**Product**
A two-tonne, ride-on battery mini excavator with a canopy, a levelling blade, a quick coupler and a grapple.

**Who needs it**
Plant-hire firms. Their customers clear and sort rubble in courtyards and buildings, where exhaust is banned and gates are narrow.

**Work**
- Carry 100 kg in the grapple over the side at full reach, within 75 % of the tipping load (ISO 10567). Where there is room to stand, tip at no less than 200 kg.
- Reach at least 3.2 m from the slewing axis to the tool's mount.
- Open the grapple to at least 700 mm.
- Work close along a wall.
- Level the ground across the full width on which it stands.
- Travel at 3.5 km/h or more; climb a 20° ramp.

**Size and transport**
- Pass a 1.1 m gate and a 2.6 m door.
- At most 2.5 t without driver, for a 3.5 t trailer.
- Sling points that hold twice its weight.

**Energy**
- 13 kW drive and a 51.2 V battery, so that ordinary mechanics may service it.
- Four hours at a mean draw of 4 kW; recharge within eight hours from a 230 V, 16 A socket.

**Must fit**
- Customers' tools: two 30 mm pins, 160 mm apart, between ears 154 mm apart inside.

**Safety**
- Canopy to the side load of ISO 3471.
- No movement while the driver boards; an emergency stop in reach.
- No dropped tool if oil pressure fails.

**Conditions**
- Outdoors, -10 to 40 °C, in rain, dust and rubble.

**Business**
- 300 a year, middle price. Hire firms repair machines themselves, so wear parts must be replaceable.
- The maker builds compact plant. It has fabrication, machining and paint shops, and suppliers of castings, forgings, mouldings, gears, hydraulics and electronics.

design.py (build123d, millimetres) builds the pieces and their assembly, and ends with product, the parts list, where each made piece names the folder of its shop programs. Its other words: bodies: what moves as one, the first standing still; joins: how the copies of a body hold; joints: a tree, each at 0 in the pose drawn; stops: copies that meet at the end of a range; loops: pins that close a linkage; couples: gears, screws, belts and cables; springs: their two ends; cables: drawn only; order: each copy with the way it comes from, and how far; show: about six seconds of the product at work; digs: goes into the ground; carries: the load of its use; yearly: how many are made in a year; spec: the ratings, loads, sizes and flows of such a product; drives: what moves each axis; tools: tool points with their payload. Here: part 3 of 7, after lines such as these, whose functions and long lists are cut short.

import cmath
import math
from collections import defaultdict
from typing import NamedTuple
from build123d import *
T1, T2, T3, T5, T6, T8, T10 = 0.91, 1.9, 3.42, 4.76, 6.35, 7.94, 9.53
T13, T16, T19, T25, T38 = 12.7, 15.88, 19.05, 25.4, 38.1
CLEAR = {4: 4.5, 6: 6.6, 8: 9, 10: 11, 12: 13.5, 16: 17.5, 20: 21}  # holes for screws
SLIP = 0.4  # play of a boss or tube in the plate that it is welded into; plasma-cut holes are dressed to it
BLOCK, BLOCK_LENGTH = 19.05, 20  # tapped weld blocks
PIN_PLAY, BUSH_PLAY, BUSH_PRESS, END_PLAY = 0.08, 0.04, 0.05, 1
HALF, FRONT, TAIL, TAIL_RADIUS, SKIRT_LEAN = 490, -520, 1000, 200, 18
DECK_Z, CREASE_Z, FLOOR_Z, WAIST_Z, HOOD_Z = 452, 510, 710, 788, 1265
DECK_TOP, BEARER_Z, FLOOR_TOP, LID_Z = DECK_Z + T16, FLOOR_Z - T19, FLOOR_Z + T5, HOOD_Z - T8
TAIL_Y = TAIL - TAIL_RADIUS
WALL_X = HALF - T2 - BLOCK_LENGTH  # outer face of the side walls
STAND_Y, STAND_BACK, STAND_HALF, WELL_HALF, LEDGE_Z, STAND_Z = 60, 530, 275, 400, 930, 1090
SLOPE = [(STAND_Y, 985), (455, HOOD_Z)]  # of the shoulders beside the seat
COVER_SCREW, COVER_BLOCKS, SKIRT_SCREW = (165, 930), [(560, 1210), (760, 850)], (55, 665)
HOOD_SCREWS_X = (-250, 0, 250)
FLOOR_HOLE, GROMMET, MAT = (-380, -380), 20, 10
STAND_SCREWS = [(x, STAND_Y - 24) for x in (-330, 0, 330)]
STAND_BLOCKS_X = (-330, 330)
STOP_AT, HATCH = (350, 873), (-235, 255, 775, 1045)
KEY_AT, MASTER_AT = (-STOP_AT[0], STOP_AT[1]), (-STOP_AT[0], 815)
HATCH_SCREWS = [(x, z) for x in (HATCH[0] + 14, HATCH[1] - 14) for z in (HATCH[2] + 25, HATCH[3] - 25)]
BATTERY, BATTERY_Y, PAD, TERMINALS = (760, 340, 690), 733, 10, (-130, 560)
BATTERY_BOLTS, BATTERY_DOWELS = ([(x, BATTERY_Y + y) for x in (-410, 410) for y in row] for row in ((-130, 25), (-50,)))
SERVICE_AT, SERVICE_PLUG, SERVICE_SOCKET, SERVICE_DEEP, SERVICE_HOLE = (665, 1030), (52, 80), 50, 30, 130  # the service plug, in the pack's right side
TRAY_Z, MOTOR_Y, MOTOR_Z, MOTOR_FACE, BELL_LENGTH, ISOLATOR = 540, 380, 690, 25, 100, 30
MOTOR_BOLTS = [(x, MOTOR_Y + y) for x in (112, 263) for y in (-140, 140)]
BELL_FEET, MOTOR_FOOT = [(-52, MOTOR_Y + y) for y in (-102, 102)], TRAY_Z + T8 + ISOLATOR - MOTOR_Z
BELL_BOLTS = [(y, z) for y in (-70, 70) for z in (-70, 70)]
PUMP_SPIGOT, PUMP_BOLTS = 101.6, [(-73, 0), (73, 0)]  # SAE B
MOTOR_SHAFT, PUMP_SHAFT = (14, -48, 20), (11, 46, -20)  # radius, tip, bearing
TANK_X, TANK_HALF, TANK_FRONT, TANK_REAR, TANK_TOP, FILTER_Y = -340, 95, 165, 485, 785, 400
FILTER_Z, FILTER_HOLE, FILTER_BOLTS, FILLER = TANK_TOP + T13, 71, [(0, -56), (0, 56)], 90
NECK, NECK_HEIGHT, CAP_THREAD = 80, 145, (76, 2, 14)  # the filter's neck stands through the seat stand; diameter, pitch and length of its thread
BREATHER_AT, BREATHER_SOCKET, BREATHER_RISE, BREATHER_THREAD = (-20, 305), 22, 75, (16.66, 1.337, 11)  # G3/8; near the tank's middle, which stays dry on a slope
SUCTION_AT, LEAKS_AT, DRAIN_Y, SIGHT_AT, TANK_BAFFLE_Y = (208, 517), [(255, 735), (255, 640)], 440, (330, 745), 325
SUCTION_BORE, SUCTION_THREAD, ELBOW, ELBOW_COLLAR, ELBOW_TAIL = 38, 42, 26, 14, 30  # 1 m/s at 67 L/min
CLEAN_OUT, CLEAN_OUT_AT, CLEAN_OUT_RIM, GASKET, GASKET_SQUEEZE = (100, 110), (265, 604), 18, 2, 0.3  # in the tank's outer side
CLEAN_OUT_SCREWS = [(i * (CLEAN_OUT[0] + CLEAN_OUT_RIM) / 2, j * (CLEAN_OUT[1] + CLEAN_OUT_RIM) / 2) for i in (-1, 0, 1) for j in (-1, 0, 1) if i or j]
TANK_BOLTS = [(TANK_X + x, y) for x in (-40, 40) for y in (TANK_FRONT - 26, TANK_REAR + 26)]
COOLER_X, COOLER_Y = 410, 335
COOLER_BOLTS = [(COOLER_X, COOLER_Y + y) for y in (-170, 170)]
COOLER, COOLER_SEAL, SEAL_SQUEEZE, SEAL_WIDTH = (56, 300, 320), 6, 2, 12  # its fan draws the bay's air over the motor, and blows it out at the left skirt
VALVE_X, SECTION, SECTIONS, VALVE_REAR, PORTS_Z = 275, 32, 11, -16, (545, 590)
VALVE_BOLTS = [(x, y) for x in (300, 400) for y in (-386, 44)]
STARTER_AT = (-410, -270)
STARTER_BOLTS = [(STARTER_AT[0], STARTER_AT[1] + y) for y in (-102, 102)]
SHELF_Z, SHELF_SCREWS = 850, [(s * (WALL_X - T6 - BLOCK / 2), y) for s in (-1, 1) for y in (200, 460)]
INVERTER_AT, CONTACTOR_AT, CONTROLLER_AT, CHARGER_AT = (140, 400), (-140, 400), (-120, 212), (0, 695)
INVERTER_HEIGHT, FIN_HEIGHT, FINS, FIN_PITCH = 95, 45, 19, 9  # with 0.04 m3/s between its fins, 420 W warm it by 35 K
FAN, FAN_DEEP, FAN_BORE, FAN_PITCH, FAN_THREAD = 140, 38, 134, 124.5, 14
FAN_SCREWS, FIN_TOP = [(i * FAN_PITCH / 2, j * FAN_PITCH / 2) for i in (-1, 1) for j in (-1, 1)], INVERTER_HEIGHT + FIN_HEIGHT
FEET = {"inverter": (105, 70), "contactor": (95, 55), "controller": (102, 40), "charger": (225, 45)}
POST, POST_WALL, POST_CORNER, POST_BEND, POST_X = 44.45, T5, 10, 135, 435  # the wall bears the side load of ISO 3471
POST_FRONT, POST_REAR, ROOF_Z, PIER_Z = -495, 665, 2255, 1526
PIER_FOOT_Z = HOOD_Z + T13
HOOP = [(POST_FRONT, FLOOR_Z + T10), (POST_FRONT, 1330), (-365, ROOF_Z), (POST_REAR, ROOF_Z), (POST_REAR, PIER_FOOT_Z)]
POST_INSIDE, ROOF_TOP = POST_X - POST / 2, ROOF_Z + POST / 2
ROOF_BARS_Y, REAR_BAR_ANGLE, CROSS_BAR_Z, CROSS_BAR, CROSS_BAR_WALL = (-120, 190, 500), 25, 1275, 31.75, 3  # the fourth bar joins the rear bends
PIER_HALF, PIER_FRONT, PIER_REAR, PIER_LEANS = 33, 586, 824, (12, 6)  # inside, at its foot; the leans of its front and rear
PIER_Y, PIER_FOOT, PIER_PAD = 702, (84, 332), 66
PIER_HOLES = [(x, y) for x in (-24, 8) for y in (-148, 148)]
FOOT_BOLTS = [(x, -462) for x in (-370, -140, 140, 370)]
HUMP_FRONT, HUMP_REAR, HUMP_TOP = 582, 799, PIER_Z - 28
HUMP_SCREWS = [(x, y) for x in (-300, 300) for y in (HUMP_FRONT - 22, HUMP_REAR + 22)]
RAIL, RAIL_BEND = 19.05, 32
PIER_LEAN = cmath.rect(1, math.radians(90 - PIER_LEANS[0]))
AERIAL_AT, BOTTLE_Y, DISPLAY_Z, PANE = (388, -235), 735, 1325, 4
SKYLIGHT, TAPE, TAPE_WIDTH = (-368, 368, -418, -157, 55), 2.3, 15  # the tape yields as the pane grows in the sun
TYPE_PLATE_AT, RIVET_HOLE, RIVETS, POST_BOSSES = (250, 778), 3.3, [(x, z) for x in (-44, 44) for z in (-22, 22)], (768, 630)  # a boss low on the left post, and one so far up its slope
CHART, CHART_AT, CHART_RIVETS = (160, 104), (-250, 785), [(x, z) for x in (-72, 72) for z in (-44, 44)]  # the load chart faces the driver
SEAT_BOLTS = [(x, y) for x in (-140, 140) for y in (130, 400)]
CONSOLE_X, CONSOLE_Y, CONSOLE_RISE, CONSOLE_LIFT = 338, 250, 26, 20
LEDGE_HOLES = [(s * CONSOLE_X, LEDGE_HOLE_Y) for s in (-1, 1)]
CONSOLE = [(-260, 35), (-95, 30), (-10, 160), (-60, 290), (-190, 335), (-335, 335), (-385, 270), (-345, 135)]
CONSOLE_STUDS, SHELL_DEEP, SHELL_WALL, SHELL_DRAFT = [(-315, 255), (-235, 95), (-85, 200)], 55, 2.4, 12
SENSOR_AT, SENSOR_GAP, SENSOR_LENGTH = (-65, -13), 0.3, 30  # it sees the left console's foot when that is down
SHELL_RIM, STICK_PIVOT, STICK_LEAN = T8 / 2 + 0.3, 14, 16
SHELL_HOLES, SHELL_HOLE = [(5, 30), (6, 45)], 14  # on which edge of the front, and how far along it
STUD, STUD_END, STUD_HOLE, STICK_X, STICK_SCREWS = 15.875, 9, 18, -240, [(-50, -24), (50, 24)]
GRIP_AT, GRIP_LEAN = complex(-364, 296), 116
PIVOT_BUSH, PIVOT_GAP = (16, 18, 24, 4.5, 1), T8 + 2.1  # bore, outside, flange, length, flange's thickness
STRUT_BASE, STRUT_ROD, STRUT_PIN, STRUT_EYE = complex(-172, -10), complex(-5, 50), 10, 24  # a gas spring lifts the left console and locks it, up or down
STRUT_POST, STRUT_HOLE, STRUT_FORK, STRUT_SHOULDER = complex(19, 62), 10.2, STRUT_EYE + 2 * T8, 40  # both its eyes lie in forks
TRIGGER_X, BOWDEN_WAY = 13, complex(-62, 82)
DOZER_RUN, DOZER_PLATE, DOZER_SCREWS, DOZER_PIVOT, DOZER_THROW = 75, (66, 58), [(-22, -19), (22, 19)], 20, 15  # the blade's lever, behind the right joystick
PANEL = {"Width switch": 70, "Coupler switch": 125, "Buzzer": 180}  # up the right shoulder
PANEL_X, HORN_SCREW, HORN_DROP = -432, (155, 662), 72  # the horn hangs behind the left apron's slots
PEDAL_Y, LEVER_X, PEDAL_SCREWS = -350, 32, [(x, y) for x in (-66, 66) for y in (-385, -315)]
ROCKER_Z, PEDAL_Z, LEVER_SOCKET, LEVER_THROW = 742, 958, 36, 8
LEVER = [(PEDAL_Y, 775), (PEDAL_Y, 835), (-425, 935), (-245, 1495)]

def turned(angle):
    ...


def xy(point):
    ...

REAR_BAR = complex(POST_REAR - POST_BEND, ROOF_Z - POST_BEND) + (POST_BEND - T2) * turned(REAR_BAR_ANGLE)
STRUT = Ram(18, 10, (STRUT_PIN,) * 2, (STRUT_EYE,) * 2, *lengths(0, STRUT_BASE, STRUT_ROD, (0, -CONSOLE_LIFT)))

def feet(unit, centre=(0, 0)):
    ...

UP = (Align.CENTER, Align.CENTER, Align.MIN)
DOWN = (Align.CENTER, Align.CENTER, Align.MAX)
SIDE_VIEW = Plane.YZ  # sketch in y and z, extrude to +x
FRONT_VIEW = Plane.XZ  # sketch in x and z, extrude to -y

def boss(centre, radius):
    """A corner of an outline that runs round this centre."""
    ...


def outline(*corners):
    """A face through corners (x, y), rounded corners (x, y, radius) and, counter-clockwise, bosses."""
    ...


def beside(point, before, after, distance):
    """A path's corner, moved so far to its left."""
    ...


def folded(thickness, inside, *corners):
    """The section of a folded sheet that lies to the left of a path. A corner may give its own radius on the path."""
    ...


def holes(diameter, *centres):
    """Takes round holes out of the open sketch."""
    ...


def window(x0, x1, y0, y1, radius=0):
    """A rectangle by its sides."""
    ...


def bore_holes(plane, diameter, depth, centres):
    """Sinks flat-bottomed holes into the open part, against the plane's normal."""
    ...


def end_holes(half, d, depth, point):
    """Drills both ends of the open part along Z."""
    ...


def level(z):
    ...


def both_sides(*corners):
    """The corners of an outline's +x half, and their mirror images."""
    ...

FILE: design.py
def make_stand_front():
    with BuildPart() as part:
        with BuildSketch(SIDE_VIEW):
            add(folded(T3, 4, (STAND_Y - 38, FLOOR_TOP), (STAND_Y + T3, FLOOR_TOP), (STAND_Y + T3, STAND_Z)))
        extrude(amount=WELL_HALF, both=True)
        with BuildSketch(FRONT_VIEW.offset(-STAND_Y)):
            for side in (-1, 1):
                add(outline((side * STAND_HALF, STAND_Z + 9), (side * STAND_HALF, LEDGE_Z, 4), (side * (WELL_HALF + 9), LEDGE_Z), (side * (WELL_HALF + 9), STAND_Z + 9)))
            add(window(HATCH[0] + 28, HATCH[1] - 28, HATCH[2] + 15, HATCH[3] - 15, 15))
        extrude(amount=-T3, mode=Mode.SUBTRACT)
        bore_holes(FRONT_VIEW.offset(-STAND_Y), 22.5, T3, [STOP_AT, KEY_AT, MASTER_AT])
        bore_holes(FRONT_VIEW.offset(-STAND_Y), CLEAR[6], T3, HATCH_SCREWS)
        bore_holes(level(FLOOR_TOP + T3), CLEAR[8], T3, STAND_SCREWS)
    return part.part


def make_stand_hatch():
    with BuildPart() as part:
        with BuildSketch(FRONT_VIEW):
            add(window(*HATCH, 12))
            holes(CLEAR[6], *HATCH_SCREWS)
        extrude(amount=T2)
    return part.part


def make_stand_top():
    with BuildPart() as part:
        with BuildSketch(FRONT_VIEW.offset(-STAND_Y - T3)):
            add(folded(T3, 4, *both_sides((WELL_HALF, LEDGE_Z), (STAND_HALF, LEDGE_Z), (STAND_HALF, STAND_Z))))
        extrude(amount=STAND_Y + 2 * T3 - STAND_BACK)
        bore_holes(level(STAND_Z), CLEAR[8], T3, SEAT_BOLTS)
        bore_holes(level(LEDGE_Z), GROMMET, T3, LEDGE_HOLES)
        bore_holes(level(LEDGE_Z), FILLER, T3, [(TANK_X, FILTER_Y)])  # for the filler neck
        with BuildSketch(SIDE_VIEW.offset(STAND_HALF)):  # inlet of the inverter's fan
            with Locations((INVERTER_AT[1] - 10, 1020)), GridLocations(115, 20, 2, 5):
                SlotOverall(100, 9)
        extrude(amount=-T3, mode=Mode.SUBTRACT)
    return part.part


def make_stand_back():
    with BuildPart() as part:
        with BuildSketch(FRONT_VIEW):
            add(outline(*both_sides((STAND_HALF - T3, STAND_Z - T3, 4), (STAND_HALF - T3, LEDGE_Z - T3), (WELL_HALF, LEDGE_Z - T3), (WELL_HALF, HOOD_Z))))
            holes(CLEAR[8], *[(x, LID_Z - BLOCK / 2) for x in STAND_BLOCKS_X])
        extrude(amount=T3)
    return part.part


def make_well_side():
    with BuildPart() as part:
        with BuildSketch(SIDE_VIEW):
            add(outline((STAND_Y, FLOOR_TOP), (112, FLOOR_TOP), (112, LEDGE_Z - 20, 20), (STAND_BACK, LEDGE_Z - 20), (STAND_BACK, HOOD_Z), (*SLOPE[1], 12), (*SLOPE[0], 12)))
            for d, point in ((30, 0), (20, STRUT_BASE)):  # ways for the console's screws
                holes(d, complex(CONSOLE_Y, LEDGE_Z + CONSOLE_RISE) + point)
        extrude(amount=T3)
    return part.part


SHOULDER_TOP = Plane((0, *SLOPE[0]), x_dir=(1, 0, 0), z_dir=(0, SLOPE[0][1] - SLOPE[1][1], SLOPE[1][0] - SLOPE[0][0]))


def make_left_shoulder():
    with BuildPart() as part:
        with BuildSketch(SIDE_VIEW.offset(WELL_HALF + T3)):
            add(folded(T2, 0, (STAND_BACK, HOOD_Z), (*SLOPE[1], 12), (*SLOPE[0], 12), (STAND_Y, FLOOR_TOP)))
        extrude(amount=HALF - T2 - 0.5 - WELL_HALF - T3)
        with BuildSketch(SHOULDER_TOP):  # narrower where the side cover steps in
            add(outline((WALL_X - 2, -400), (HALF, -400), (HALF, 235), (WALL_X - 2, 195)))
        extrude(amount=-400, mode=Mode.SUBTRACT)
    return part.part


def make_right_shoulder():
    with BuildPart() as part:
        add(mirror(make_left_shoulder(), Plane.YZ, mode=Mode.PRIVATE))
        bore_holes(SHOULDER_TOP, 22.5, T2, [(PANEL_X, run) for run in PANEL.values()])
    return part.part


def make_left_cover():
    inner, front = WALL_X + T2, STAND_Y - T2 - 0.5
    with BuildPart() as part:
        with BuildSketch(level(FLOOR_Z + 1)):
            add(folded(T2, 3, (425, front), (inner, front, 5), (inner, 212), (HALF, 244), (HALF, TAIL_Y - 5)))
        extrude(amount=HOOD_Z + 2 - FLOOR_Z - 1)
        with BuildSketch(SIDE_VIEW):
            add(outline((0, 992), (72, 992), (200, 1105), (252, 1105), (262, 1132, 10), (450, HOOD_Z + 2), (450, HOOD_Z + 9), (0, HOOD_Z + 9)))
            add(outline((378, FLOOR_Z), (TAIL, FLOOR_Z), (TAIL, WAIST_Z + 2), (488, WAIST_Z + 2, 10), (378, FLOOR_Z + 1)))
            add(window(0, 125, FLOOR_Z, FLOOR_TOP + 1))
            with Locations(*COVER_BLOCKS):
                Circle(CLEAR[8] / 2)
            with Locations(COVER_SCREW):
                Circle(CLEAR[6] / 2)
        extrude(amount=HALF + 1, mode=Mode.SUBTRACT)
    return part.part


def make_right_cover():
    with BuildPart() as part:
        add(mirror(make_left_cover(), Plane.YZ, mode=Mode.PRIVATE))
        bore_holes(SIDE_VIEW.offset(T2 - HALF), 40, T2, [SIGHT_AT])  # shows the oil's level
        bore_holes(SIDE_VIEW.offset(T2 - HALF), SERVICE_HOLE, T2, [SERVICE_AT])  # lets a hand in to the battery's service plug
    return part.part


def make_rear_hood():
    with BuildPart() as part:
        with BuildSketch(level(WAIST_Z + 2)):
            add(folded(T2, 0, *both_sides((HALF, TAIL_Y - 2), (HALF, TAIL, TAIL_RADIUS))))
        extrude(amount=HOOD_Z - WAIST_Z)
        with BuildSketch(FRONT_VIEW.offset(-TAIL)):
            with Locations((0, 1010)), GridLocations(170, 26, 3, 9):
                SlotOverall(140, 9)
            with Locations(*[(x, LID_Z - BLOCK / 2) for x in HOOD_SCREWS_X]):
                Circle(CLEAR[8] / 2)
        extrude(amount=T2, mode=Mode.SUBTRACT)
    return part.part


def make_charger_hood():
    top, front, rear = HUMP_TOP, HUMP_FRONT, HUMP_REAR
    with BuildPart() as part:
        with BuildSketch(SIDE_VIEW):
            add(folded(T2, 3, (rear + 38, HOOD_Z + T2), (rear, HOOD_Z + T2), (rear, top, 30), (pier_ends(top)[0], top, 30), (front, HOOD_Z + T2), (front - 38, HOOD_Z + T2)))
        extrude(amount=POST_X - PIER_FOOT[0] / 2 - 1, both=True)
        bore_holes(level(HOOD_Z + T2), CLEAR[8], T2, HUMP_SCREWS)
        bore_holes(FRONT_VIEW.offset(T2 - rear), 76, T2, [(120, HOOD_Z + 70)])  # charging inlet
        with BuildSketch(FRONT_VIEW.offset(-rear)):  # vents
            with Locations((-160, HOOD_Z + 115)), GridLocations(120, 22, 3, 7):
                SlotOverall(100, 9)
        extrude(amount=T2, mode=Mode.SUBTRACT)
    return part.part


# ================================================================ canopy

def hoop_side(offset):
    """The canopy hoop seen from the side, filled, so far outside its middle."""
    points = [complex(*p) for p in HOOP]
    ways = [(b - a) / abs(b - a) for a, b in zip(points, points[1:])]
    return outline(*[(*xy(beside(point, before, after, offset)), (POST_BEND + offset) * (before != after)) for point, before, after in zip(points, ways[:1] + ways, ways + ways[-1:])])


def make_canopy_hoop():
    with BuildPart() as part:
        with BuildLine(SIDE_VIEW) as path:
            FilletPolyline(*HOOP, radius=POST_BEND)
        with BuildSketch(Plane((0, *HOOP[0]))):
            RectangleRounded(POST, POST, POST_CORNER)
            RectangleRounded(POST - 2 * POST_WALL, POST - 2 * POST_WALL, POST_CORNER - POST_WALL, mode=Mode.SUBTRACT)
        sweep(path=path.wire())
    return part.part


def make_canopy_foot():
    with BuildPart() as part:
        with BuildSketch():
            add(window(-HALF + 6, HALF - 6, FRONT - 4, -440, 8))
            holes(CLEAR[12], *FOOT_BOLTS)
            holes(12.5, *[(side * POST_X, POST_FRONT) for side in (-1, 1)])  # vents of the posts
        extrude(amount=T10)
    return part.part


def make_kick_plate():
    with BuildPart() as part:
        with BuildSketch(FRONT_VIEW):
            add(outline(*both_sides((POST_INSIDE, FLOOR_Z + T10), (POST_INSIDE, 905), (POST_INSIDE - 20, 905, 6), (POST_INSIDE - 75, 848, 10))))
            with Locations(TYPE_PLATE_AT):
                holes(RIVET_HOLE, *RIVETS)
            with Locations(CHART_AT):
                holes(RIVET_HOLE, *CHART_RIVETS)
        extrude(amount=T3)
    return part.part


def make_type_plate(size=(100, 56), rivets=RIVETS):
    with BuildPart() as part:
        with BuildSketch(FRONT_VIEW):
            RectangleRounded(*size, 4)
            holes(RIVET_HOLE, *rivets)
        extrude(amount=T1)
    return part.part


def make_roof():
    end = REAR_BAR + complex(POST / 2 + T2, -10) * turned(REAR_BAR_ANGLE)
    corner = end.real - (ROOF_TOP - end.imag) * math.tan(math.radians(REAR_BAR_ANGLE))
    with BuildPart() as part:
        with BuildSketch(SIDE_VIEW):
            add(folded(T2, 3, xy(end), (corner, ROOF_TOP, POST_BEND), (-485, ROOF_TOP, 30), (-485, ROOF_TOP - 68), (-452, ROOF_TOP - 68)))
        extrude(amount=POST_INSIDE, both=True)
        with BuildSketch(level(ROOF_TOP)):
            for left, right in ((-350, -25), (25, 350)):
                add(window(left, right, -400, -175, 45))
            with Locations(AERIAL_AT):
                Circle(CLEAR[8] / 2)
        extrude(amount=-T2, mode=Mode.SUBTRACT)
    return part.part


def make_skylight():
    with BuildPart() as part:
        with BuildSketch():
            add(window(*SKYLIGHT))
        extrude(amount=PANE)
    return part.part


def make_skylight_tape():
    with BuildPart() as part:
        with BuildSketch():
            add(window(*SKYLIGHT))
            offset(amount=-TAPE_WIDTH, mode=Mode.SUBTRACT)
        extrude(amount=TAPE)
    return part.part


def make_visor_gusset():
    top = ROOF_TOP - T2
    with BuildPart() as part:
        with BuildSketch(SIDE_VIEW):
            add(outline((-483, top - 62), (-445, top - 62, 20), (-395, 2095, 8), (-375, 2095, 8), (-300, top - 40, 60), (-215, top - 40, 8), (-215, top), (-483, top, 28.2)))
        extrude(amount=T5)
    return part.part


def make_lifting_eye():
    with BuildPart() as part:
        with BuildSketch(SIDE_VIEW):
            add(outline((590, 2230), (665, 2175), (682, 2190), boss((672, 2285), 32), (595, 2275)))
            add(hoop_side(POST / 2), mode=Mode.SUBTRACT)
            holes(36, (672, 2285))
        extrude(amount=T10 / 2, both=True)
    return part.part


def pier_ends(z, out=0):
    """Where a pier's front and rear lie at a height: their inner faces, or so far outside these."""
    front, rear = ((z - PIER_FOOT_Z) * math.tan(lean) - out / math.cos(lean) for lean in map(math.radians, PIER_LEANS))
    return PIER_FRONT + front, PIER_REAR - rear


def make_pier_strap():
    """The pier's top and rear. The post passes through it, down to the foot."""
    under = PIER_Z - T6
    with BuildPart() as part:
        with BuildSketch(SIDE_VIEW):
            add(folded(T6, 8, (pier_ends(under, T6)[0] - 1, under), (pier_ends(under)[1], under), (PIER_REAR, PIER_FOOT_Z)))
        extrude(amount=PIER_HALF, both=True)
        with BuildSketch(level(under)):
            with Locations((0, POST_REAR - SLIP / 2)):
                RectangleRounded(POST + SLIP, POST + SLIP, POST_CORNER)
        extrude(amount=T6, mode=Mode.SUBTRACT)
        bore_holes(level(PIER_Z), CLEAR[8], T6, [(0, BOTTLE_Y + 46)])
    return part.part


def make_pier_front():
    foot, length = complex(PIER_FRONT, PIER_FOOT_Z), (PIER_Z - PIER_FOOT_Z - T6 * (1 + PIER_LEAN.real)) / PIER_LEAN.imag
    with BuildPart() as part:
        with BuildSketch(SIDE_VIEW):
            add(folded(T6, 0, xy(foot), xy(foot + length * PIER_LEAN)))
        extrude(amount=PIER_HALF, both=True)
    return part.part


def make_pier_side():
    low, high = pier_ends(PIER_FOOT_Z, T6), pier_ends(PIER_Z, T6)
    with BuildPart() as part:
        with BuildSketch(SIDE_VIEW):
            add(outline((low[0], PIER_FOOT_Z), (low[1], PIER_FOOT_Z), (high[1], PIER_Z, 8 + T6), (high[0], PIER_Z)))
        extrude(amount=T5)
    return part.part


def make_pier_foot():
    with BuildPart() as part:
        with BuildSketch():
            RectangleRounded(*PIER_FOOT, 10)
            holes(CLEAR[12], *PIER_HOLES)
        extrude(amount=T13)
    return part.part


def make_pier_pad():
    """Under the hood's top, against the side wall."""
    edge = WALL_X - T6 - POST_X
    with BuildPart() as part:
        with BuildSketch():
            add(window(edge - PIER_PAD, edge, -PIER_FOOT[1] / 2, PIER_FOOT[1] / 2))
            holes(12, *PIER_HOLES)
        extrude(amount=-T19)
    return part.part


def make_aerial():
    with BuildPart() as part:
        with BuildSketch(FRONT_VIEW):
            add(outline((0, -14), (4, -14), (4, 0), (15, 0), (15, 8), (8, 12), (8, 22), (14, 24), (14, 44, 6), (0, 44)))
        revolve()
    return part.part


def make_extinguisher():
    with BuildPart() as part:
        with BuildSketch(FRONT_VIEW):
            add(outline((0, 0), (36, 0), (36, 40), (34, 40), (34, 120), (36, 120), (36, 140), (34, 140), (34, 255, 24), (11, 262), (11, 300), (0, 300)))
        revolve()
        with BuildSketch(SIDE_VIEW):
            add(outline((-30, 282), (8, 282), (55, 270), (56, 277), (10, 296), (58, 322), (55, 328), (-8, 304), (-30, 294)))
        extrude(amount=7, both=True)
        with BuildSketch():
            add(window(-16, 16, 0, 57, 6))
            holes(CLEAR[8], (0, 46))
        extrude(amount=3)
    return part.part


# ================================================================ seat and controls

def make_seat():
    with BuildPart() as part:
        with BuildSketch():  # suspension
            add(window(-175, 175, 85, 440, 20))
        extrude(amount=45)
        with BuildSketch(SIDE_VIEW):  # cushion
            add(outline((-25, 40, 25), (440, 30, 15), (440, 125, 20), (250, 125, 300), (-25, 158, 45)))
        extrude(amount=205, both=True)
        with BuildSketch(SIDE_VIEW.offset(175), SIDE_VIEW.offset(-238)):
            add(outline((10, 45, 20), (430, 35, 15), (430, 165, 30), (10, 175, 60)))
        extrude(amount=63)
        lean = Plane((0, 470, 100), x_dir=(1, 0, 0), z_dir=(0, -math.cos(math.radians(12)), math.sin(math.radians(12))))
        for depth, grow in ((0, 14), (22, 0), (62, 0), (85, 22)):  # backrest
            with BuildSketch(lean.offset(depth)):
                add(outline(*both_sides((232 - grow, grow, 30), (240 - grow, 270, 200), (175 - grow, 425 - grow, 60))))
        loft(ruled=True)
        for side in (-1, 1):  # bolsters
            middle = lean.location * Pos(side * 188, 0, 80)
            with BuildSketch(Plane(middle)):
                add(outline((0, 45), (43, 45, 36), (43, 315, 36), (0, 315)))
            revolve(axis=Axis(middle.position, lean.y_dir))
        for depth, grow in ((5, 14), (22, 0), (62, 0), (80, 18)):  # headrest
            with BuildSketch(lean.offset(depth)):
                add(outline(*both_sides((165 - grow, 385, 20), (150 - grow, 548 - grow, 50))))
        loft(ruled=True)
        with BuildSketch(SIDE_VIEW.offset(215), SIDE_VIEW.offset(-268)):  # armrests
            add(outline((190, 300, 12), (400, 300, 20), (440, 240), (485, 250), (470, 335, 25), (190, 335, 16)))
        extrude(amount=53)
        bore_holes(level(20), 8, 20, SEAT_BOLTS)
    return part.part


def console_outline(inset=0):
    points = [complex(*p) for p in CONSOLE]
    ways = [(b - a) / abs(b - a) for a, b in zip(points, points[1:] + points[:1])]
    return outline(*[(*xy(beside(point, before, after, inset)), 36 - inset) for point, before, after in zip(points, ways[-1:] + ways, ways)])


def console_form(wall=0):
    """A console's half, solid, so far under its outer face."""
    with BuildPart() as part:
        with BuildSketch():
            add(console_outline(wall / math.cos(math.radians(SHELL_DRAFT))))
        extrude(amount=SHELL_DEEP - wall, taper=SHELL_DRAFT)
        fillet(part.faces().sort_by(Axis.Z)[-1].edges(), 14 - wall)
    return part.part


def shell_hole(edge, run):
    """The place of a hole in a shell's leaning front, with Z outward."""
    return on_flange(CONSOLE[edge], CONSOLE[edge + 1], run) * Rot(90 - SHELL_DRAFT, 0, 0) * Pos(0, SHELL_DEEP / 2)


def make_left_shell():
    with BuildPart() as part:
        add(console_form())
        add(console_form(SHELL_WALL), mode=Mode.SUBTRACT)
        bore_holes(level(SHELL_DEEP), STUD_END + 0.5, SHELL_WALL + 1, CONSOLE_STUDS)
        for hole in SHELL_HOLES:
            bore_holes(Plane(shell_hole(*hole)).offset(1), SHELL_HOLE, SHELL_WALL + 2, [(0, 0)])
    return part.part


def make_right_shell():
    return mirror(make_left_shell(), Plane.XY)

def make_console_frame(handle=False):
    heel = -1j * CONSOLE_RISE * turned(CONSOLE_LIFT) + 45 * turned(CONSOLE_LIFT)
    toe = CONSOLE_RISE * math.tan(math.radians(CONSOLE_LIFT / 2))
    with BuildPart() as part:
        with BuildSketch():
            add(console_outline())
            add(outline((-75, -CONSOLE_RISE), (toe, -CONSOLE_RISE, CONSOLE_RISE), xy(heel), (20, 60, 60), (-25, 160), (-130, 50)))
            add(window(-285, -130, 135, 290, 30), mode=Mode.SUBTRACT)
            add(window(STICK_X - 8, STICK_X + 8, 270, 340), mode=Mode.SUBTRACT)  # ways for the joystick's cable
            add(window(-90, 0, 232, 246), mode=Mode.SUBTRACT)
            if handle:
                with Locations(Pos(*xy(GRIP_AT)) * Rot(0, 0, GRIP_LEAN)):
                    add(window(-30, 120, -9, 9, 4))
                    add(window(-36, 30, -26, -16), mode=Mode.SUBTRACT)  # ways for the gas spring's release cable
                with Locations(xy(BOWDEN_WAY)):
                    Rectangle(60, 10, mode=Mode.SUBTRACT)
                holes(4, GRIP_AT + TRIGGER_X * turned(GRIP_LEAN))
                with Locations(xy(STRUT_POST)):
                    Circle(20)
                holes(BLOCK + SLIP, STRUT_POST)
                holes(STRUT_HOLE, STRUT_ROD)
            else:
                with Locations(on_flange(CONSOLE[4], CONSOLE[3], DOZER_RUN)):  # way for the blade lever's cable
                    Rectangle(16, 60, mode=Mode.SUBTRACT)
            holes(PIVOT_BUSH[1] if handle else CLEAR[12] - 1, 0)
            holes(STUD + SLIP, *CONSOLE_STUDS)
        extrude(amount=T8 / 2, both=True)
    return part.part


def make_console_stud():
    """Its ends pass through the shells, so that the screws do not crush them."""
    half = SHELL_RIM + SHELL_DEEP
    with BuildPart() as part:
        Cylinder(STUD / 2, 2 * (half - SHELL_WALL))
        Cylinder(STUD_END / 2, 2 * half)
        end_holes(half, 6, STUD_HOLE, 0.3 * 6)
    return part.part


def make_console_bracket():
    with BuildPart() as part:
        with BuildSketch():
            add(outline((-85, -CONSOLE_RISE), (45, -CONSOLE_RISE), boss(0, 22), (-85, 2, 10)))
            holes(CLEAR[12] - 1, 0)
            holes(12, SENSOR_AT)  # M12 x 1
        extrude(amount=T8)
    return part.part


def make_strut_lug():
    with BuildPart() as part:
        with BuildSketch():
            add(outline((STRUT_BASE.real - 12, -CONSOLE_RISE), (STRUT_BASE.real + 55, -CONSOLE_RISE), (STRUT_BASE.real + 55, 8 - CONSOLE_RISE), boss(STRUT_BASE, 14)))
            holes(STRUT_HOLE, STRUT_BASE)
        extrude(amount=T8)
    return part.part


def make_strut_cheek():
    """On its post, it makes a fork with the console's frame."""
    with BuildPart() as part:
        with BuildSketch():
            add(outline(boss(STRUT_ROD, 14), boss(STRUT_POST, 18)))
            holes(STRUT_HOLE, STRUT_ROD)
            holes(BLOCK + SLIP, STRUT_POST)
        extrude(amount=T8)
    return part.part


def make_stick_plate(size=(124, 84), screws=STICK_SCREWS):
    with BuildPart() as part:
        with BuildSketch():
            RectangleRounded(*size, size[1] // 5)
            holes(6, *screws)
            holes(14, 0)
        extrude(amount=T8)
    return part.part


def make_joystick_base():
    with BuildPart() as part:
        with BuildSketch():
            RectangleRounded(120, 80, 16)
            holes(CLEAR[6], *STICK_SCREWS)
        extrude(amount=4)
        Cylinder(13, STICK_PIVOT + 4, align=UP)
        with Locations((0, 0, STICK_PIVOT)):
            Sphere(10.05, mode=Mode.SUBTRACT)
    return part.part


def make_joystick():
    hem = STICK_PIVOT + (38 * math.sin(math.radians(STICK_LEAN)) + 4.1 - STICK_PIVOT) / math.cos(math.radians(STICK_LEAN))
    with BuildPart() as part:
        with BuildSketch(FRONT_VIEW):  # stem and bellows
            add(outline((0, STICK_PIVOT), (4, STICK_PIVOT), (4, 30), (18, 30), (35, hem), *[(38 - 4.5 * k - 6 * fold, hem + 12 * k + 6 * fold) for k in range(5) for fold in (0, 1)], (10, 76), (0, 76)))
        revolve()
        with Locations((0, 0, STICK_PIVOT)):
            Sphere(10)
        for x, z, radius in ((0, 70, 11), (-4, 90, 18), (-12, 125, 19), (-22, 152, 25), (-27, 172, 22), (-28, 178, 12)):
            with BuildSketch(level(z)):
                with Locations((x, 0)):
                    Circle(radius)
        loft(ruled=True)
    return part.part


def make_lock_grip():
    with BuildPart() as part:
        with Locations((88, 0)):
            Box(126, 32, 26)
        fillet(part.edges(), 10)
        with Locations((60, 0)):
            Box(120, 17.4, T8 - 0.6, mode=Mode.SUBTRACT)
    return part.part


def make_pivot_bush():
    bore, outside, flange, length, rim = PIVOT_BUSH
    with BuildPart() as part:
        Cylinder(flange / 2, rim, align=UP)
        Cylinder((outside + BUSH_PRESS) / 2, length - rim, align=DOWN)
        Hole((bore + PIN_PLAY) / 2)
    return part.part


def make_strut_barrel():
    """A gas spring whose piston is locked until its valve is opened. It holds 270 Nm at the console's pivot."""
    with BuildPart() as part:
        with BuildSketch():
            add(outline((0, 0), (99.9, 0), (99.9, 9), (end := 112.1 + STRUT.out - STRUT.shut, 9), (end, 5.05), (end + 14, 5.05), (end + 14, 11, 2), (16, 11, 3), (16, 6), (0, 6)))
        revolve(axis=Axis.X)
        Cylinder(8.5, STRUT_EYE - END_PLAY)
        Hole((STRUT_PIN + BUSH_PLAY) / 2)
    return part.part


def make_strut_rod():
    end = 100 - STRUT.shut
    with BuildPart() as part:
        with BuildSketch():
            add(outline((end, 0), (0, 0), (0, 5), (end + 12, 5), (end + 12, 8.95), (end, 8.95)))
        revolve(axis=Axis.X)
        Cylinder(8.5, STRUT_EYE - END_PLAY)
        with Locations((-18, 0)):  # release head
            Box(24, 16, 14)
        Hole((STRUT_PIN + BUSH_PLAY) / 2)
    return part.part


def make_release_trigger():
    with BuildPart() as part:
        with BuildSketch(FRONT_VIEW):
            add(outline((-7, 0), (9, 0), (9, 13), (85, 19, 1), (85, 23, 1), (6, 19), (6, 6), (-7, 6)))
        extrude(amount=8, both=True)
        bore_holes(level(6), CLEAR[4], 6, [(0, 0)])
    return part.part


def make_blade_lever_base():
    with BuildPart() as part:
        with BuildSketch():
            RectangleRounded(DOZER_PLATE[0] - 2, DOZER_PLATE[1] - 2, 10)
            holes(CLEAR[6], *DOZER_SCREWS)
        extrude(amount=4)
        Box(32, 26, DOZER_PIVOT + 7, align=UP)
        with Locations((0, 0, DOZER_PIVOT)):
            Cylinder(12.05, 18.1, rotation=(90, 0, 0), mode=Mode.SUBTRACT)
    return part.part


def make_blade_lever():
    with BuildPart() as part:
        with BuildSketch(FRONT_VIEW):
            add(outline((0, 0), (4, 0), (4, 45), (8, 45), (13, 80, 8), (0, 80)))
        revolve()
        Cylinder(12, 18, rotation=(90, 0, 0))
    return part.part


def rocker_section(play=0):
    with BuildSketch(mode=Mode.PRIVATE) as section:
        Circle(24 + play)
        add(window(-20 - play, 20 + play, 0, LEVER[0][1] + LEVER_SOCKET - ROCKER_Z))
    return section.sketch


def make_travel_rocker():
    foot = LEVER[0][1] - ROCKER_Z
    with BuildPart() as part:
        with BuildSketch(SIDE_VIEW):
            add(rocker_section())
        extrude(amount=16, both=True)
        bore_holes(level(foot + LEVER_SOCKET), RAIL + 0.1, LEVER_SOCKET, [(0, 0)])
        bore_holes(FRONT_VIEW.offset(-5), 8, 15, [(0, foot + LEVER_SOCKET / 2)])
    return part.part


def make_travel_unit():
    with BuildPart() as part:
        with BuildSketch():
            RectangleRounded(156, 96, 10)
            holes(CLEAR[8], *[(x, y - PEDAL_Y) for x, y in PEDAL_SCREWS])
        extrude(amount=8)
        Box(100, 80, 45, align=DOWN)
        with BuildSketch(SIDE_VIEW):
            add(outline((-42, 8), (42, 8), (30, 50, 10), (-30, 50, 10)))
        extrude(amount=52, both=True)
        with BuildSketch(SIDE_VIEW.offset(LEVER_X), SIDE_VIEW.offset(-LEVER_X)):  # room of the rockers
            with Locations(*[Pos(0, ROCKER_Z - FLOOR_TOP) * Rot(0, 0, side * LEVER_THROW) for side in (-1, 1)]):
                add(rocker_section(0.05))
        extrude(amount=16.1, both=True, mode=Mode.SUBTRACT)
    return part.part


def make_left_pedal():
    """The lever passes through it at a slant, and is welded all round."""
    (y0, z0), (y1, z1) = LEVER[-2:]
    with BuildPart() as part:
        with BuildSketch(SIDE_VIEW.offset(-22)):
            add(folded(T5, 8, (-265, 885), (-335, PEDAL_Z), (-440, PEDAL_Z)))
        extrude(amount=110)
        bore_holes(level(PEDAL_Z), RAIL + 2.8, T5, [(0, y0 + (PEDAL_Z - T5 / 2 - z0) * (y1 - y0) / (z1 - z0))])
    return part.part


def make_right_pedal():
    return mirror(make_left_pedal(), Plane.YZ)


def make_lever_grip():
    with BuildPart() as part:
        with BuildSketch():
            add(outline((-16, 0), (85, 0), (85, 17, 9), (-16, 15, 9)))
        revolve(axis=Axis.X)
        with Locations((0, 0, -4)):
            Cylinder(14, 50, align=DOWN)
        Cylinder(RAIL / 2 - 0.3, 60, align=DOWN, mode=Mode.SUBTRACT)
    return part.part


def make_display():
    with BuildPart() as part:
        with Locations((95, 40, 20)):
            Box(150, 36, 105, rotation=(20, 0, 0))
        fillet(part.edges(), 8)
        with BuildSketch(SIDE_VIEW):
            add(window(-14, 46, -14, 14, 6))
            holes(CLEAR[8], 0)
        extrude(amount=5)
        with Locations((15, 36, 0)):
            Box(26, 18, 24)
    return part.part


def make_rear_camera():
    """Z is the axis of the screw in its strap. The lens looks back and down."""
    head = Pos(0, -38, 24) * Rot(50, 0, 0)
    with BuildPart() as part:
        with BuildSketch():
            add(window(-12, 12, -50, 12, 4))
            holes(CLEAR[8], 0)
        extrude(amount=3)
        with Locations((0, -38)):
            Box(24, 20, 20, align=UP)
        with Locations(head):
            Box(44, 36, 30)
        with Locations(head * Pos(0, 0, 15)):  # lens
            Cylinder(9, 3, align=UP)
    return part.part


def make_lock_switch():
    with BuildPart() as part:
        Cylinder(12 / 2, SENSOR_LENGTH, align=UP)
    return part.part


def make_key_switch():
    with BuildPart() as part:
        with BuildSketch(FRONT_VIEW):
            add(outline((0, -48), (10, -48), (10, -14), (11, -14), (11, 0), (15, 0), (15, 8, 2), (0, 8)))
        revolve()
        with BuildSketch(FRONT_VIEW):
            add(window(-11, 11, 6, 32, 6))
        extrude(amount=2, both=True)
    return part.part


def make_stop_button():
    with BuildPart() as part:
        with BuildSketch(FRONT_VIEW):
            add(outline((0, -48), (10, -48), (10, -14), (11, -14), (11, 0), (15, 0), (15, 6), (11, 8), (11, 16), (20, 18), (20, 30, 9), (0, 32)))
        revolve()
    return part.part


def make_panel_part(kind):
    """A selector with a wing, a button inside a guard ring, or a buzzer, for a 22 mm hole."""
    with BuildPart() as part:
        with BuildSketch(FRONT_VIEW):
            head = [(18, 0), (18, 22), (14, 22), (14, 8), (10, 8), (10, 12), (0, 12)] if kind == "guarded" else [(15, 0), (15, 8, 2), (0, 8)]
            add(outline((0, -48), (10, -48), (10, -14), (11, -14), (11, 0), *head))
        revolve()
        if kind == "selector":
            Box(7, 26, 22, align=UP)
    return part.part


def make_horn():
    """Z is the axis of the screw in its strap."""
    with BuildPart() as part:
        with BuildSketch():
            add(outline(boss(0, 11), boss((0, -HORN_DROP), 11)))
            holes(CLEAR[8], 0)
        extrude(amount=3)
        with Locations((0, -HORN_DROP)):
            Cylinder(10, 15, align=UP)
        with Locations((0, -HORN_DROP, 15)):
            Cylinder(42, 12, align=UP)
            Cylinder(28, 32, align=UP)
    return part.part


# ================================================================ power pack and electrics

def make_battery_pad():
    with BuildPart() as part:
        with BuildSketch():
            RectangleRounded(BATTERY[0], BATTERY[1], 40)
            with GridLocations(240, 0, 3, 1):
                RectangleRounded(180, 220, 20, mode=Mode.SUBTRACT)
        extrude(amount=PAD)
    return part.part


def make_battery():
    """A fork truck carries it in from the rear and lowers it onto two dowels."""
    bolts, dowels = ([(x, y - BATTERY_Y) for x, y in points] for points in (BATTERY_BOLTS, BATTERY_DOWELS))
    with BuildPart() as part:
        with BuildSketch():
            RectangleRounded(BATTERY[0], BATTERY[1], 40)
        extrude(amount=BATTERY[2])
        with BuildSketch(*[level(z) for z in (250, 455, 660)]):  # joints of its three modules
            RectangleRounded(BATTERY[0] + 12, BATTERY[1] + 12, 46)
        extrude(amount=12)
        with BuildSketch(level(-PAD)):
            with Locations(*[(side * (BATTERY[0] / 2 + 27.5), dowels[0][1]) for side in (-1, 1)]):
                RectangleRounded(54, 200, 6)
            holes(CLEAR[12], *bolts, *dowels)
        extrude(amount=PAD + 12)
        with Locations((0, dowels[0][1])):
            Box(BATTERY[0] + 26, 150, 40, align=UP)
        with Locations((0, 0, 5)), GridLocations(400, 0, 2, 1):  # fork pockets
            Box(120, BATTERY[1], 45, align=UP, mode=Mode.SUBTRACT)
        with Locations((TERMINALS[0], -BATTERY[1] / 2, TERMINALS[1])):  # terminal box and cell monitor
            Box(170, 24, 90)
        with BuildSketch(socket := Plane((-BATTERY[0] / 2 - SERVICE_SOCKET, SERVICE_AT[0] - BATTERY_Y, SERVICE_AT[1] - DECK_TOP - PAD), x_dir=(0, 1, 0), z_dir=(1, 0, 0))):
            RectangleRounded(SERVICE_PLUG[0] + 16, SERVICE_PLUG[1] + 16, 18)
        extrude(amount=SERVICE_SOCKET)
        with BuildSketch(socket):
            RectangleRounded(*SERVICE_PLUG, 10)
        extrude(amount=SERVICE_DEEP, mode=Mode.SUBTRACT)
    return part.part


def make_service_plug():
    """It parts the pack's string of cells, so that all its terminals are dead."""
    with BuildPart() as part:
        with BuildSketch():
            RectangleRounded(*SERVICE_PLUG, 10)
        extrude(amount=1 - SERVICE_DEEP)
        with BuildSketch():
            RectangleRounded(SERVICE_PLUG[0] + 10, SERVICE_PLUG[1] + 10, 15)
        extrude(amount=16)
        with BuildSketch(SIDE_VIEW):
            add(window(-42, 42, 0, 46, 10))
            add(window(-34, 34, 16, 38, 5), mode=Mode.SUBTRACT)
        extrude(amount=8, both=True)
    return part.part


def make_motor_isolator():
    """Rubber bonded between a stud below and a tapped cap above, which hooks under the stud's plate if the rubber tears."""
    with BuildPart() as part:
        with BuildSketch():
            RegularPolygon(32 / 2, 6, major_radius=False)
        extrude(amount=6)
        with Locations((0, 0, 6)):
            Cylinder(20, ISOLATOR - 6, align=UP)
        Cylinder(10 / 2, 18, align=DOWN)
        bore_holes(level(ISOLATOR), 10, 12, [(0, 0)])
    return part.part


def shaft_section(radius, tip, collar, play=0):
    """Half of a unit's shaft along X, from its tip to the bearing that locates it; with play, the room for it."""
    way = math.copysign(1, collar - tip)
    near, far = collar - 4 * way * play, collar + way * (20 + 4 * play)
    return outline((tip, 0), (far, 0), (far, radius + 10 + play), (near, radius + 10 + play), (near, radius + play), (tip, radius + play))


def make_unit_shaft(*sizes):
    with BuildPart() as part:
        with BuildSketch():
            add(shaft_section(*sizes))
        revolve(axis=Axis.X)
    return part.part


def make_drive_motor():
    with BuildPart() as part:
        with BuildSketch():
            fins = [(30 + 20 * k + run, radius) for k in range(11) for run, radius in ((0, 108), (0, 120), (6, 120), (6, 108))]
            add(outline((-4, 0), (280, 0), (280, 60), (262, 108), *fins[::-1], (16, 108), (16, 120), (0, 120), (0, 55), (-4, 55)))
            add(shaft_section(*MOTOR_SHAFT, 0.05), mode=Mode.SUBTRACT)
        revolve(axis=Axis.X)
        with BuildSketch(level(MOTOR_FOOT)):
            with Locations(*[(x - MOTOR_FACE, 0) for x in (MOTOR_BOLTS[0][0], MOTOR_BOLTS[-1][0])]):
                RectangleRounded(44, 308, 8)
            holes(CLEAR[10], *[(x - MOTOR_FACE, y - MOTOR_Y) for x, y in MOTOR_BOLTS])
        extrude(amount=14)
        with Locations((160, -118, 55)):  # terminal box
            Box(100, 60, 70)
        bore_holes(SIDE_VIEW.offset(15), 10, 15, BELL_BOLTS)
    return part.part


def make_bell_housing():
    with BuildPart() as part:
        with BuildSketch():
            add(outline((0, 55.05), (0, 118), (-12, 118), (-12, 72), (16 - BELL_LENGTH, 62), (16 - BELL_LENGTH, 88), (-BELL_LENGTH, 88),
                        (-BELL_LENGTH, PUMP_SPIGOT / 2 + 0.03), (-40, PUMP_SPIGOT / 2 + 0.03), (-12, 55.05)))
        revolve(axis=Axis.X)
        with BuildSketch(level(MOTOR_FOOT)):
            with Locations((foot := BELL_FEET[0][0] - MOTOR_FACE, 0)):
                RectangleRounded(44, 232, 8)
            holes(CLEAR[10], *[(foot, y - MOTOR_Y) for _, y in BELL_FEET])
        extrude(amount=14)
        with Locations((foot, 0, MOTOR_FOOT)):
            Box(20, 90, 58, align=UP)
        bore_holes(SIDE_VIEW, CLEAR[10], 12, BELL_BOLTS)
        bore_holes(SIDE_VIEW.offset(16 - BELL_LENGTH), 12, 16, PUMP_BOLTS)
    return part.part


def make_shaft_coupling():
    with BuildPart() as part:
        with BuildSketch():
            add(outline((-8, 14), (-8, 26), (-36, 26), (-36, 33), (-64, 33), (-64, 26), (-88, 26), (-88, 11), (-48, 11), (-48, 14)))
        revolve(axis=Axis.X)
    return part.part


def make_pump():
    with BuildPart() as part:
        with BuildSketch():
            add(outline((9, 0), (9, PUMP_SPIGOT / 2), (-14, PUMP_SPIGOT / 2), (-40, 56), (-150, 56), (-150, 0)))
        revolve(axis=Axis.X)
        with BuildSketch(SIDE_VIEW):
            add(outline(boss(PUMP_BOLTS[1], 15), boss(0, 58), boss(PUMP_BOLTS[0], 15), boss(0, 58)))
            holes(CLEAR[12], *PUMP_BOLTS)
        extrude(amount=-13)
        with Locations((-130, 0, 0)):  # port plate
            Box(44, 116, 116)
        with Locations((-100, 0, 72)):  # load-sensing regulator
            Box(90, 50, 36)
        with BuildSketch():
            add(shaft_section(*PUMP_SHAFT, 0.05))
        revolve(axis=Axis.X, mode=Mode.SUBTRACT)
    return part.part


def tank_angle(*corners):
    with BuildPart() as part:
        with BuildSketch(FRONT_VIEW.offset(-TANK_FRONT - T3)):
            add(folded(T3, 4, *corners))
        extrude(amount=TANK_FRONT + 2 * T3 - TANK_REAR)
    return part.part


def make_tank_bottom():
    with BuildPart() as part:
        add(tank_angle((T3 - TANK_HALF, DECK_TOP + 6), (TANK_HALF, DECK_TOP + 6), (TANK_HALF, TANK_TOP - T3)))
        bore_holes(SIDE_VIEW.offset(TANK_HALF), SUCTION_THREAD + 1, T3, [SUCTION_AT])
        bore_holes(SIDE_VIEW.offset(TANK_HALF), 14, T3, LEAKS_AT)
        bore_holes(level(DECK_TOP + 6 + T3), 19, T3, [(0, DRAIN_Y)])
    return part.part


def make_tank_top():
    with BuildPart() as part:
        add(tank_angle((TANK_HALF + 5, TANK_TOP), (-TANK_HALF, TANK_TOP), (-TANK_HALF, DECK_TOP + 1)))
        bore_holes(level(TANK_TOP), FILTER_HOLE, T3, [(0, FILTER_Y)])
        bore_holes(level(TANK_TOP), 14, T3, [BREATHER_AT])
        bore_holes(SIDE_VIEW.offset(T3 - TANK_HALF), 28, T3, [SIGHT_AT])
        with BuildSketch(SIDE_VIEW.offset(T3 - TANK_HALF)):
            with Locations(CLEAN_OUT_AT):
                RectangleRounded(*CLEAN_OUT, 12)
        extrude(amount=-T3, mode=Mode.SUBTRACT)
    return part.part


def make_tank_baffle():
    """The returning oil has to rise over it on its way to the pump."""
    half, floor = TANK_HALF - T3, DECK_TOP + 6 + T3
    with BuildPart() as part:
        with BuildSketch(FRONT_VIEW.offset(-TANK_BAFFLE_Y)):
            add(outline(*both_sides((half - 18, floor), (half, floor + 18), (half, floor + 180))))
        extrude(amount=T3)
    return part.part


def make_clean_out(thickness, screw_hole, opening=True):
    """The flange, gasket or cover of the hand hole that faces the strainer."""
    with BuildPart() as part:
        with BuildSketch():
            RectangleRounded(*[side + 2 * CLEAN_OUT_RIM for side in CLEAN_OUT], 8)
            holes(screw_hole, *CLEAN_OUT_SCREWS)
            if opening:
                RectangleRounded(*CLEAN_OUT, 12, mode=Mode.SUBTRACT)
        extrude(amount=thickness)
    return part.part


def make_suction_socket():
    """An elbow: Z out of the tank, X along its hose tail."""
    rise = ELBOW_COLLAR + ELBOW
    with BuildPart() as part:
        with BuildLine(FRONT_VIEW) as path:
            FilletPolyline((0, 0), (0, rise), (ELBOW + ELBOW_TAIL, rise), radius=ELBOW)
        with BuildSketch():
            Circle(SUCTION_BORE / 2 + 4)
            holes(SUCTION_BORE, 0)
        sweep(path=path.wire())
        Cylinder(SUCTION_THREAD / 2 + 5, ELBOW_COLLAR - 1, align=UP)
        Cylinder(SUCTION_THREAD / 2, ELBOW_COLLAR - 1, align=UP, mode=Mode.SUBTRACT)
    return part.part


def make_suction_strainer():
    with BuildPart() as part:
        with BuildSketch(FRONT_VIEW):
            add(outline((0, -110), (35, -110, 3), (35, -8, 3), (26, -8), (26, 0), (SUCTION_THREAD / 2, 0), (SUCTION_THREAD / 2, 15), (18, 15), (18, -12), (30, -12), (30, -106), (0, -106)))
        revolve()
    return part.part


def make_sight_glass():
    with BuildPart() as part:
        Cylinder(20, 10, align=UP)
        with BuildSketch():
            RegularPolygon(34 / 2, 6, major_radius=False)
        extrude(amount=18)
        bore_holes(level(18), 26, 2, [(0, 0)])
    return part.part


def make_filter_flange():
    """The tank's top closes its tapped holes from below."""
    with BuildPart() as part:
        with BuildSketch():
            add(outline(boss(FILTER_BOLTS[1], 16), boss(0, 52), boss(FILTER_BOLTS[0], 16), boss(0, 52)))
            holes(FILTER_HOLE, 0)
            holes(8, *FILTER_BOLTS)
        extrude(amount=T13)
    return part.part


def make_drain_socket():
    with BuildPart() as part:
        Cylinder(14, 15, align=DOWN)
        Cylinder(12, 20, align=DOWN)  # its plug
        with BuildSketch(level(-20)):
            RegularPolygon(5, 6, major_radius=False)
        extrude(amount=7, mode=Mode.SUBTRACT)
    return part.part


def make_tank_end():
    with BuildPart() as part:
        with BuildSketch(SIDE_VIEW):
            add(folded(T3, 4, (0, TANK_TOP + 5), (0, DECK_TOP + T3), (-42, DECK_TOP + T3)))
        extrude(amount=TANK_HALF + 5, both=True)
        bore_holes(level(DECK_TOP + T3), CLEAR[10], T3, [(x - TANK_X, y - TANK_FRONT) for x, y in TANK_BOLTS if y < TANK_FRONT])
    return part.part


def make_return_filter():
    """Its element is drawn, and the oil is filled through that element, at the neck's mouth."""
    with BuildPart() as part:
        with BuildSketch():
            add(outline(boss(FILTER_BOLTS[1], 12), boss(0, 44), boss(FILTER_BOLTS[0], 12), boss(0, 44)))
            holes(CLEAR[8], *FILTER_BOLTS)
        extrude(amount=8)
        Cylinder(35, 190, align=DOWN)
        Cylinder(NECK / 2, NECK_HEIGHT, align=UP)
        Cylinder(CAP_THREAD[0] / 2, mouth := NECK_HEIGHT + CAP_THREAD[2], align=UP)
        with Locations((NECK / 2, 0, 26)):
            Cylinder(16, 30, rotation=(0, 90, 0))
        bore_holes(level(mouth), 66, mouth, [(0, 0)])
    return part.part


def make_tank_breather():
    """It vents the air above the oil."""
    d, _, length = BREATHER_THREAD
    with BuildPart() as part:
        with BuildSketch(FRONT_VIEW):
            add(outline((0, -length), (d / 2 - 1, -length), (d / 2, 1 - length), (d / 2, 8), (18, 8), (18, 32, 4), (0, 32)))
        revolve()
        with BuildSketch():
            RegularPolygon(22 / 2, 6, major_radius=False)
        extrude(amount=8)
        bore_holes(level(24), 10, 24 + length, [(0, 0)])
        with Locations((0, 0, 16)), PolarLocations(0, 3, angular_range=180):
            Cylinder(2, 40, rotation=(0, 90, 0), mode=Mode.SUBTRACT)
    return part.part


def make_filler_cap():
    """It is sealed, as the neck bears the pressure of the returning oil."""
    with BuildPart() as part:
        Cylinder(46, 24, align=UP)
        chamfer(part.edges().sort_by(Axis.Z)[-1], 3)
        with PolarLocations(51, 12):  # flutes for the fingers
            Cylinder(8, 24, align=UP, mode=Mode.SUBTRACT)
        Cylinder(CAP_THREAD[0] / 2, CAP_THREAD[2] + 4, align=UP, mode=Mode.SUBTRACT)
    return part.part


def make_oil_cooler():
    with BuildPart() as part:
        with BuildSketch():
            RectangleRounded(50, 368, 6)
            holes(CLEAR[8], *[(0, y - COOLER_Y) for _, y in COOLER_BOLTS])
        extrude(amount=5)
        Box(*COOLER, align=UP)
        with Locations((28, 0, 165)), GridLocations(0, 20, 1, 13):  # between its tubes
            Box(24, 9, 240, mode=Mode.SUBTRACT)
        with Locations((-28, 0, 190)):  # fan
            Cylinder(115, 44, rotation=(0, -90, 0), align=UP)
    return part.part


def section_y(k):
    return VALVE_REAR - k * SECTION


def make_main_valve():
    front, rear = section_y(SECTIONS - 1) - SECTION / 2, section_y(0) + SECTION / 2
    with BuildPart() as part:
        with BuildSketch():
            add(window(VALVE_X + 5, VALVE_X + 145, VALVE_BOLTS[0][1] - 13, VALVE_BOLTS[1][1] + 13, 8))
            holes(CLEAR[10], *VALVE_BOLTS)
        extrude(amount=12)
        with BuildSketch():
            add(window(VALVE_X + 14, VALVE_X + 136, front - 18, rear + 28))
        extrude(amount=140)
        with Locations(*[(VALVE_X + 75, section_y(k), 16) for k in range(SECTIONS)]):
            Box(130, SECTION - 3, 135, align=UP)
            Cylinder(14, 185, align=UP)  # solenoid of the spool
        with Locations(*[(VALVE_X + 10, section_y(k), z - DECK_TOP) for k in range(SECTIONS) for z in PORTS_Z]):
            Cylinder(10, 20, rotation=(0, 90, 0))
    return part.part


def make_auxiliary_battery():
    with BuildPart() as part:
        with BuildSketch():
            RectangleRounded(60, 230, 6)
            holes(CLEAR[8], *[(0, y - STARTER_AT[1]) for _, y in STARTER_BOLTS])
        extrude(amount=4)
        Box(77, 181, 167, align=UP)
        with Locations((0, 60, 167), (0, -60, 167)):
            Cylinder(8, 7, align=UP)
    return part.part


def shelf_feet():
    return [*feet("inverter", INVERTER_AT), *feet("contactor", CONTACTOR_AT), *feet("controller", CONTROLLER_AT)]


def make_shelf():
    with BuildPart() as part:
        with BuildSketch(SIDE_VIEW):
            add(folded(T3, 4, (515, SHELF_Z - 25), (515, SHELF_Z + T3), (128, SHELF_Z + T3), (128, SHELF_Z - 25)))
        extrude(amount=WALL_X - T6 - 1, both=True)
        top = level(SHELF_Z + T3)
        bore_holes(top, CLEAR[8], T3, SHELF_SCREWS)
        bore_holes(top, CLEAR[6], T3, shelf_feet())
        bore_holes(top, FILLER + 10, T3, [(TANK_X, FILTER_Y)])
        bore_holes(top, BREATHER_SOCKET + 10, T3, [(TANK_X + BREATHER_AT[0], BREATHER_AT[1])])
        with BuildSketch(top):
            add(window(40, 250, 160, 275, 20))
        extrude(amount=-T3, mode=Mode.SUBTRACT)
    return part.part


def make_sealed_unit(unit, height):
    """Inverter, contactor box or charger: a case on a foot plate."""
    half, deep = FEET[unit]
    with BuildPart() as part:
        with BuildSketch():
            RectangleRounded(2 * half + 20, 2 * deep + 24, 8)
            holes(CLEAR[8 if unit == "charger" else 6], *feet(unit))
        extrude(amount=6)
        with BuildSketch():
            RectangleRounded(2 * half - 24, 2 * deep + 24, 8)
        extrude(amount=height)
        if unit == "inverter":
            with Locations((0, 0, height)):
                with GridLocations(FIN_PITCH, 0, FINS, 1):
                    Box(3, 2 * deep + 24, FIN_HEIGHT, align=UP)
                with Locations(*FAN_SCREWS):
                    Cylinder(4.5, FIN_HEIGHT, align=UP)
            bore_holes(level(FIN_TOP), 4, FAN_THREAD, FAN_SCREWS)
        if unit == "charger":
            with Locations((0, 0, height)), GridLocations((2 * half - 40) / 11, 0, 12, 1):
                Box(4, 2 * deep, 22, align=UP)
            with Locations((120, deep + 12, 70)):
                Cylinder(34, 44, rotation=(-90, 0, 0), align=UP)
    return part.part


def make_fan_shroud():
    """Leads the air forward between the inverter's fins, and down through the shelf to the cooler's fan."""
    end = FEET["inverter"][1] + 16
    with BuildPart() as part:
        with BuildSketch(SIDE_VIEW):
            add(folded(T2, 3, (-end - 80, -75), (-end - 25, 0), (end, 0), (end, -FIN_HEIGHT - 15)))
        extrude(amount=FINS * FIN_PITCH / 2, both=True)
        bore_holes(level(T2), FAN_BORE, T2, [(0, 0)])
        bore_holes(level(T2), CLEAR[4], T2, FAN_SCREWS)
    return part.part


def make_inverter_fan():
    with BuildPart() as part:
        with BuildSketch():
            RectangleRounded(FAN, FAN, 8)
            holes(FAN_BORE, 0)
            holes(CLEAR[4], *FAN_SCREWS)
        extrude(amount=FAN_DEEP)
        Cylinder(26, FAN_DEEP, align=UP)
        with Locations((0, 0, FAN_DEEP / 2)), PolarLocations(41, 5):
            Box(44, 28, 2, rotation=(40, 0, 0))
        with BuildSketch(level(FAN_DEEP)):
            for radius in (58, 48, 38):
                Circle(radius)
                Circle(radius - 2, mode=Mode.SUBTRACT)
            for angle in (0, 90):
                Rectangle(FAN, 3, rotation=angle)
        extrude(amount=-2)
    return part.part
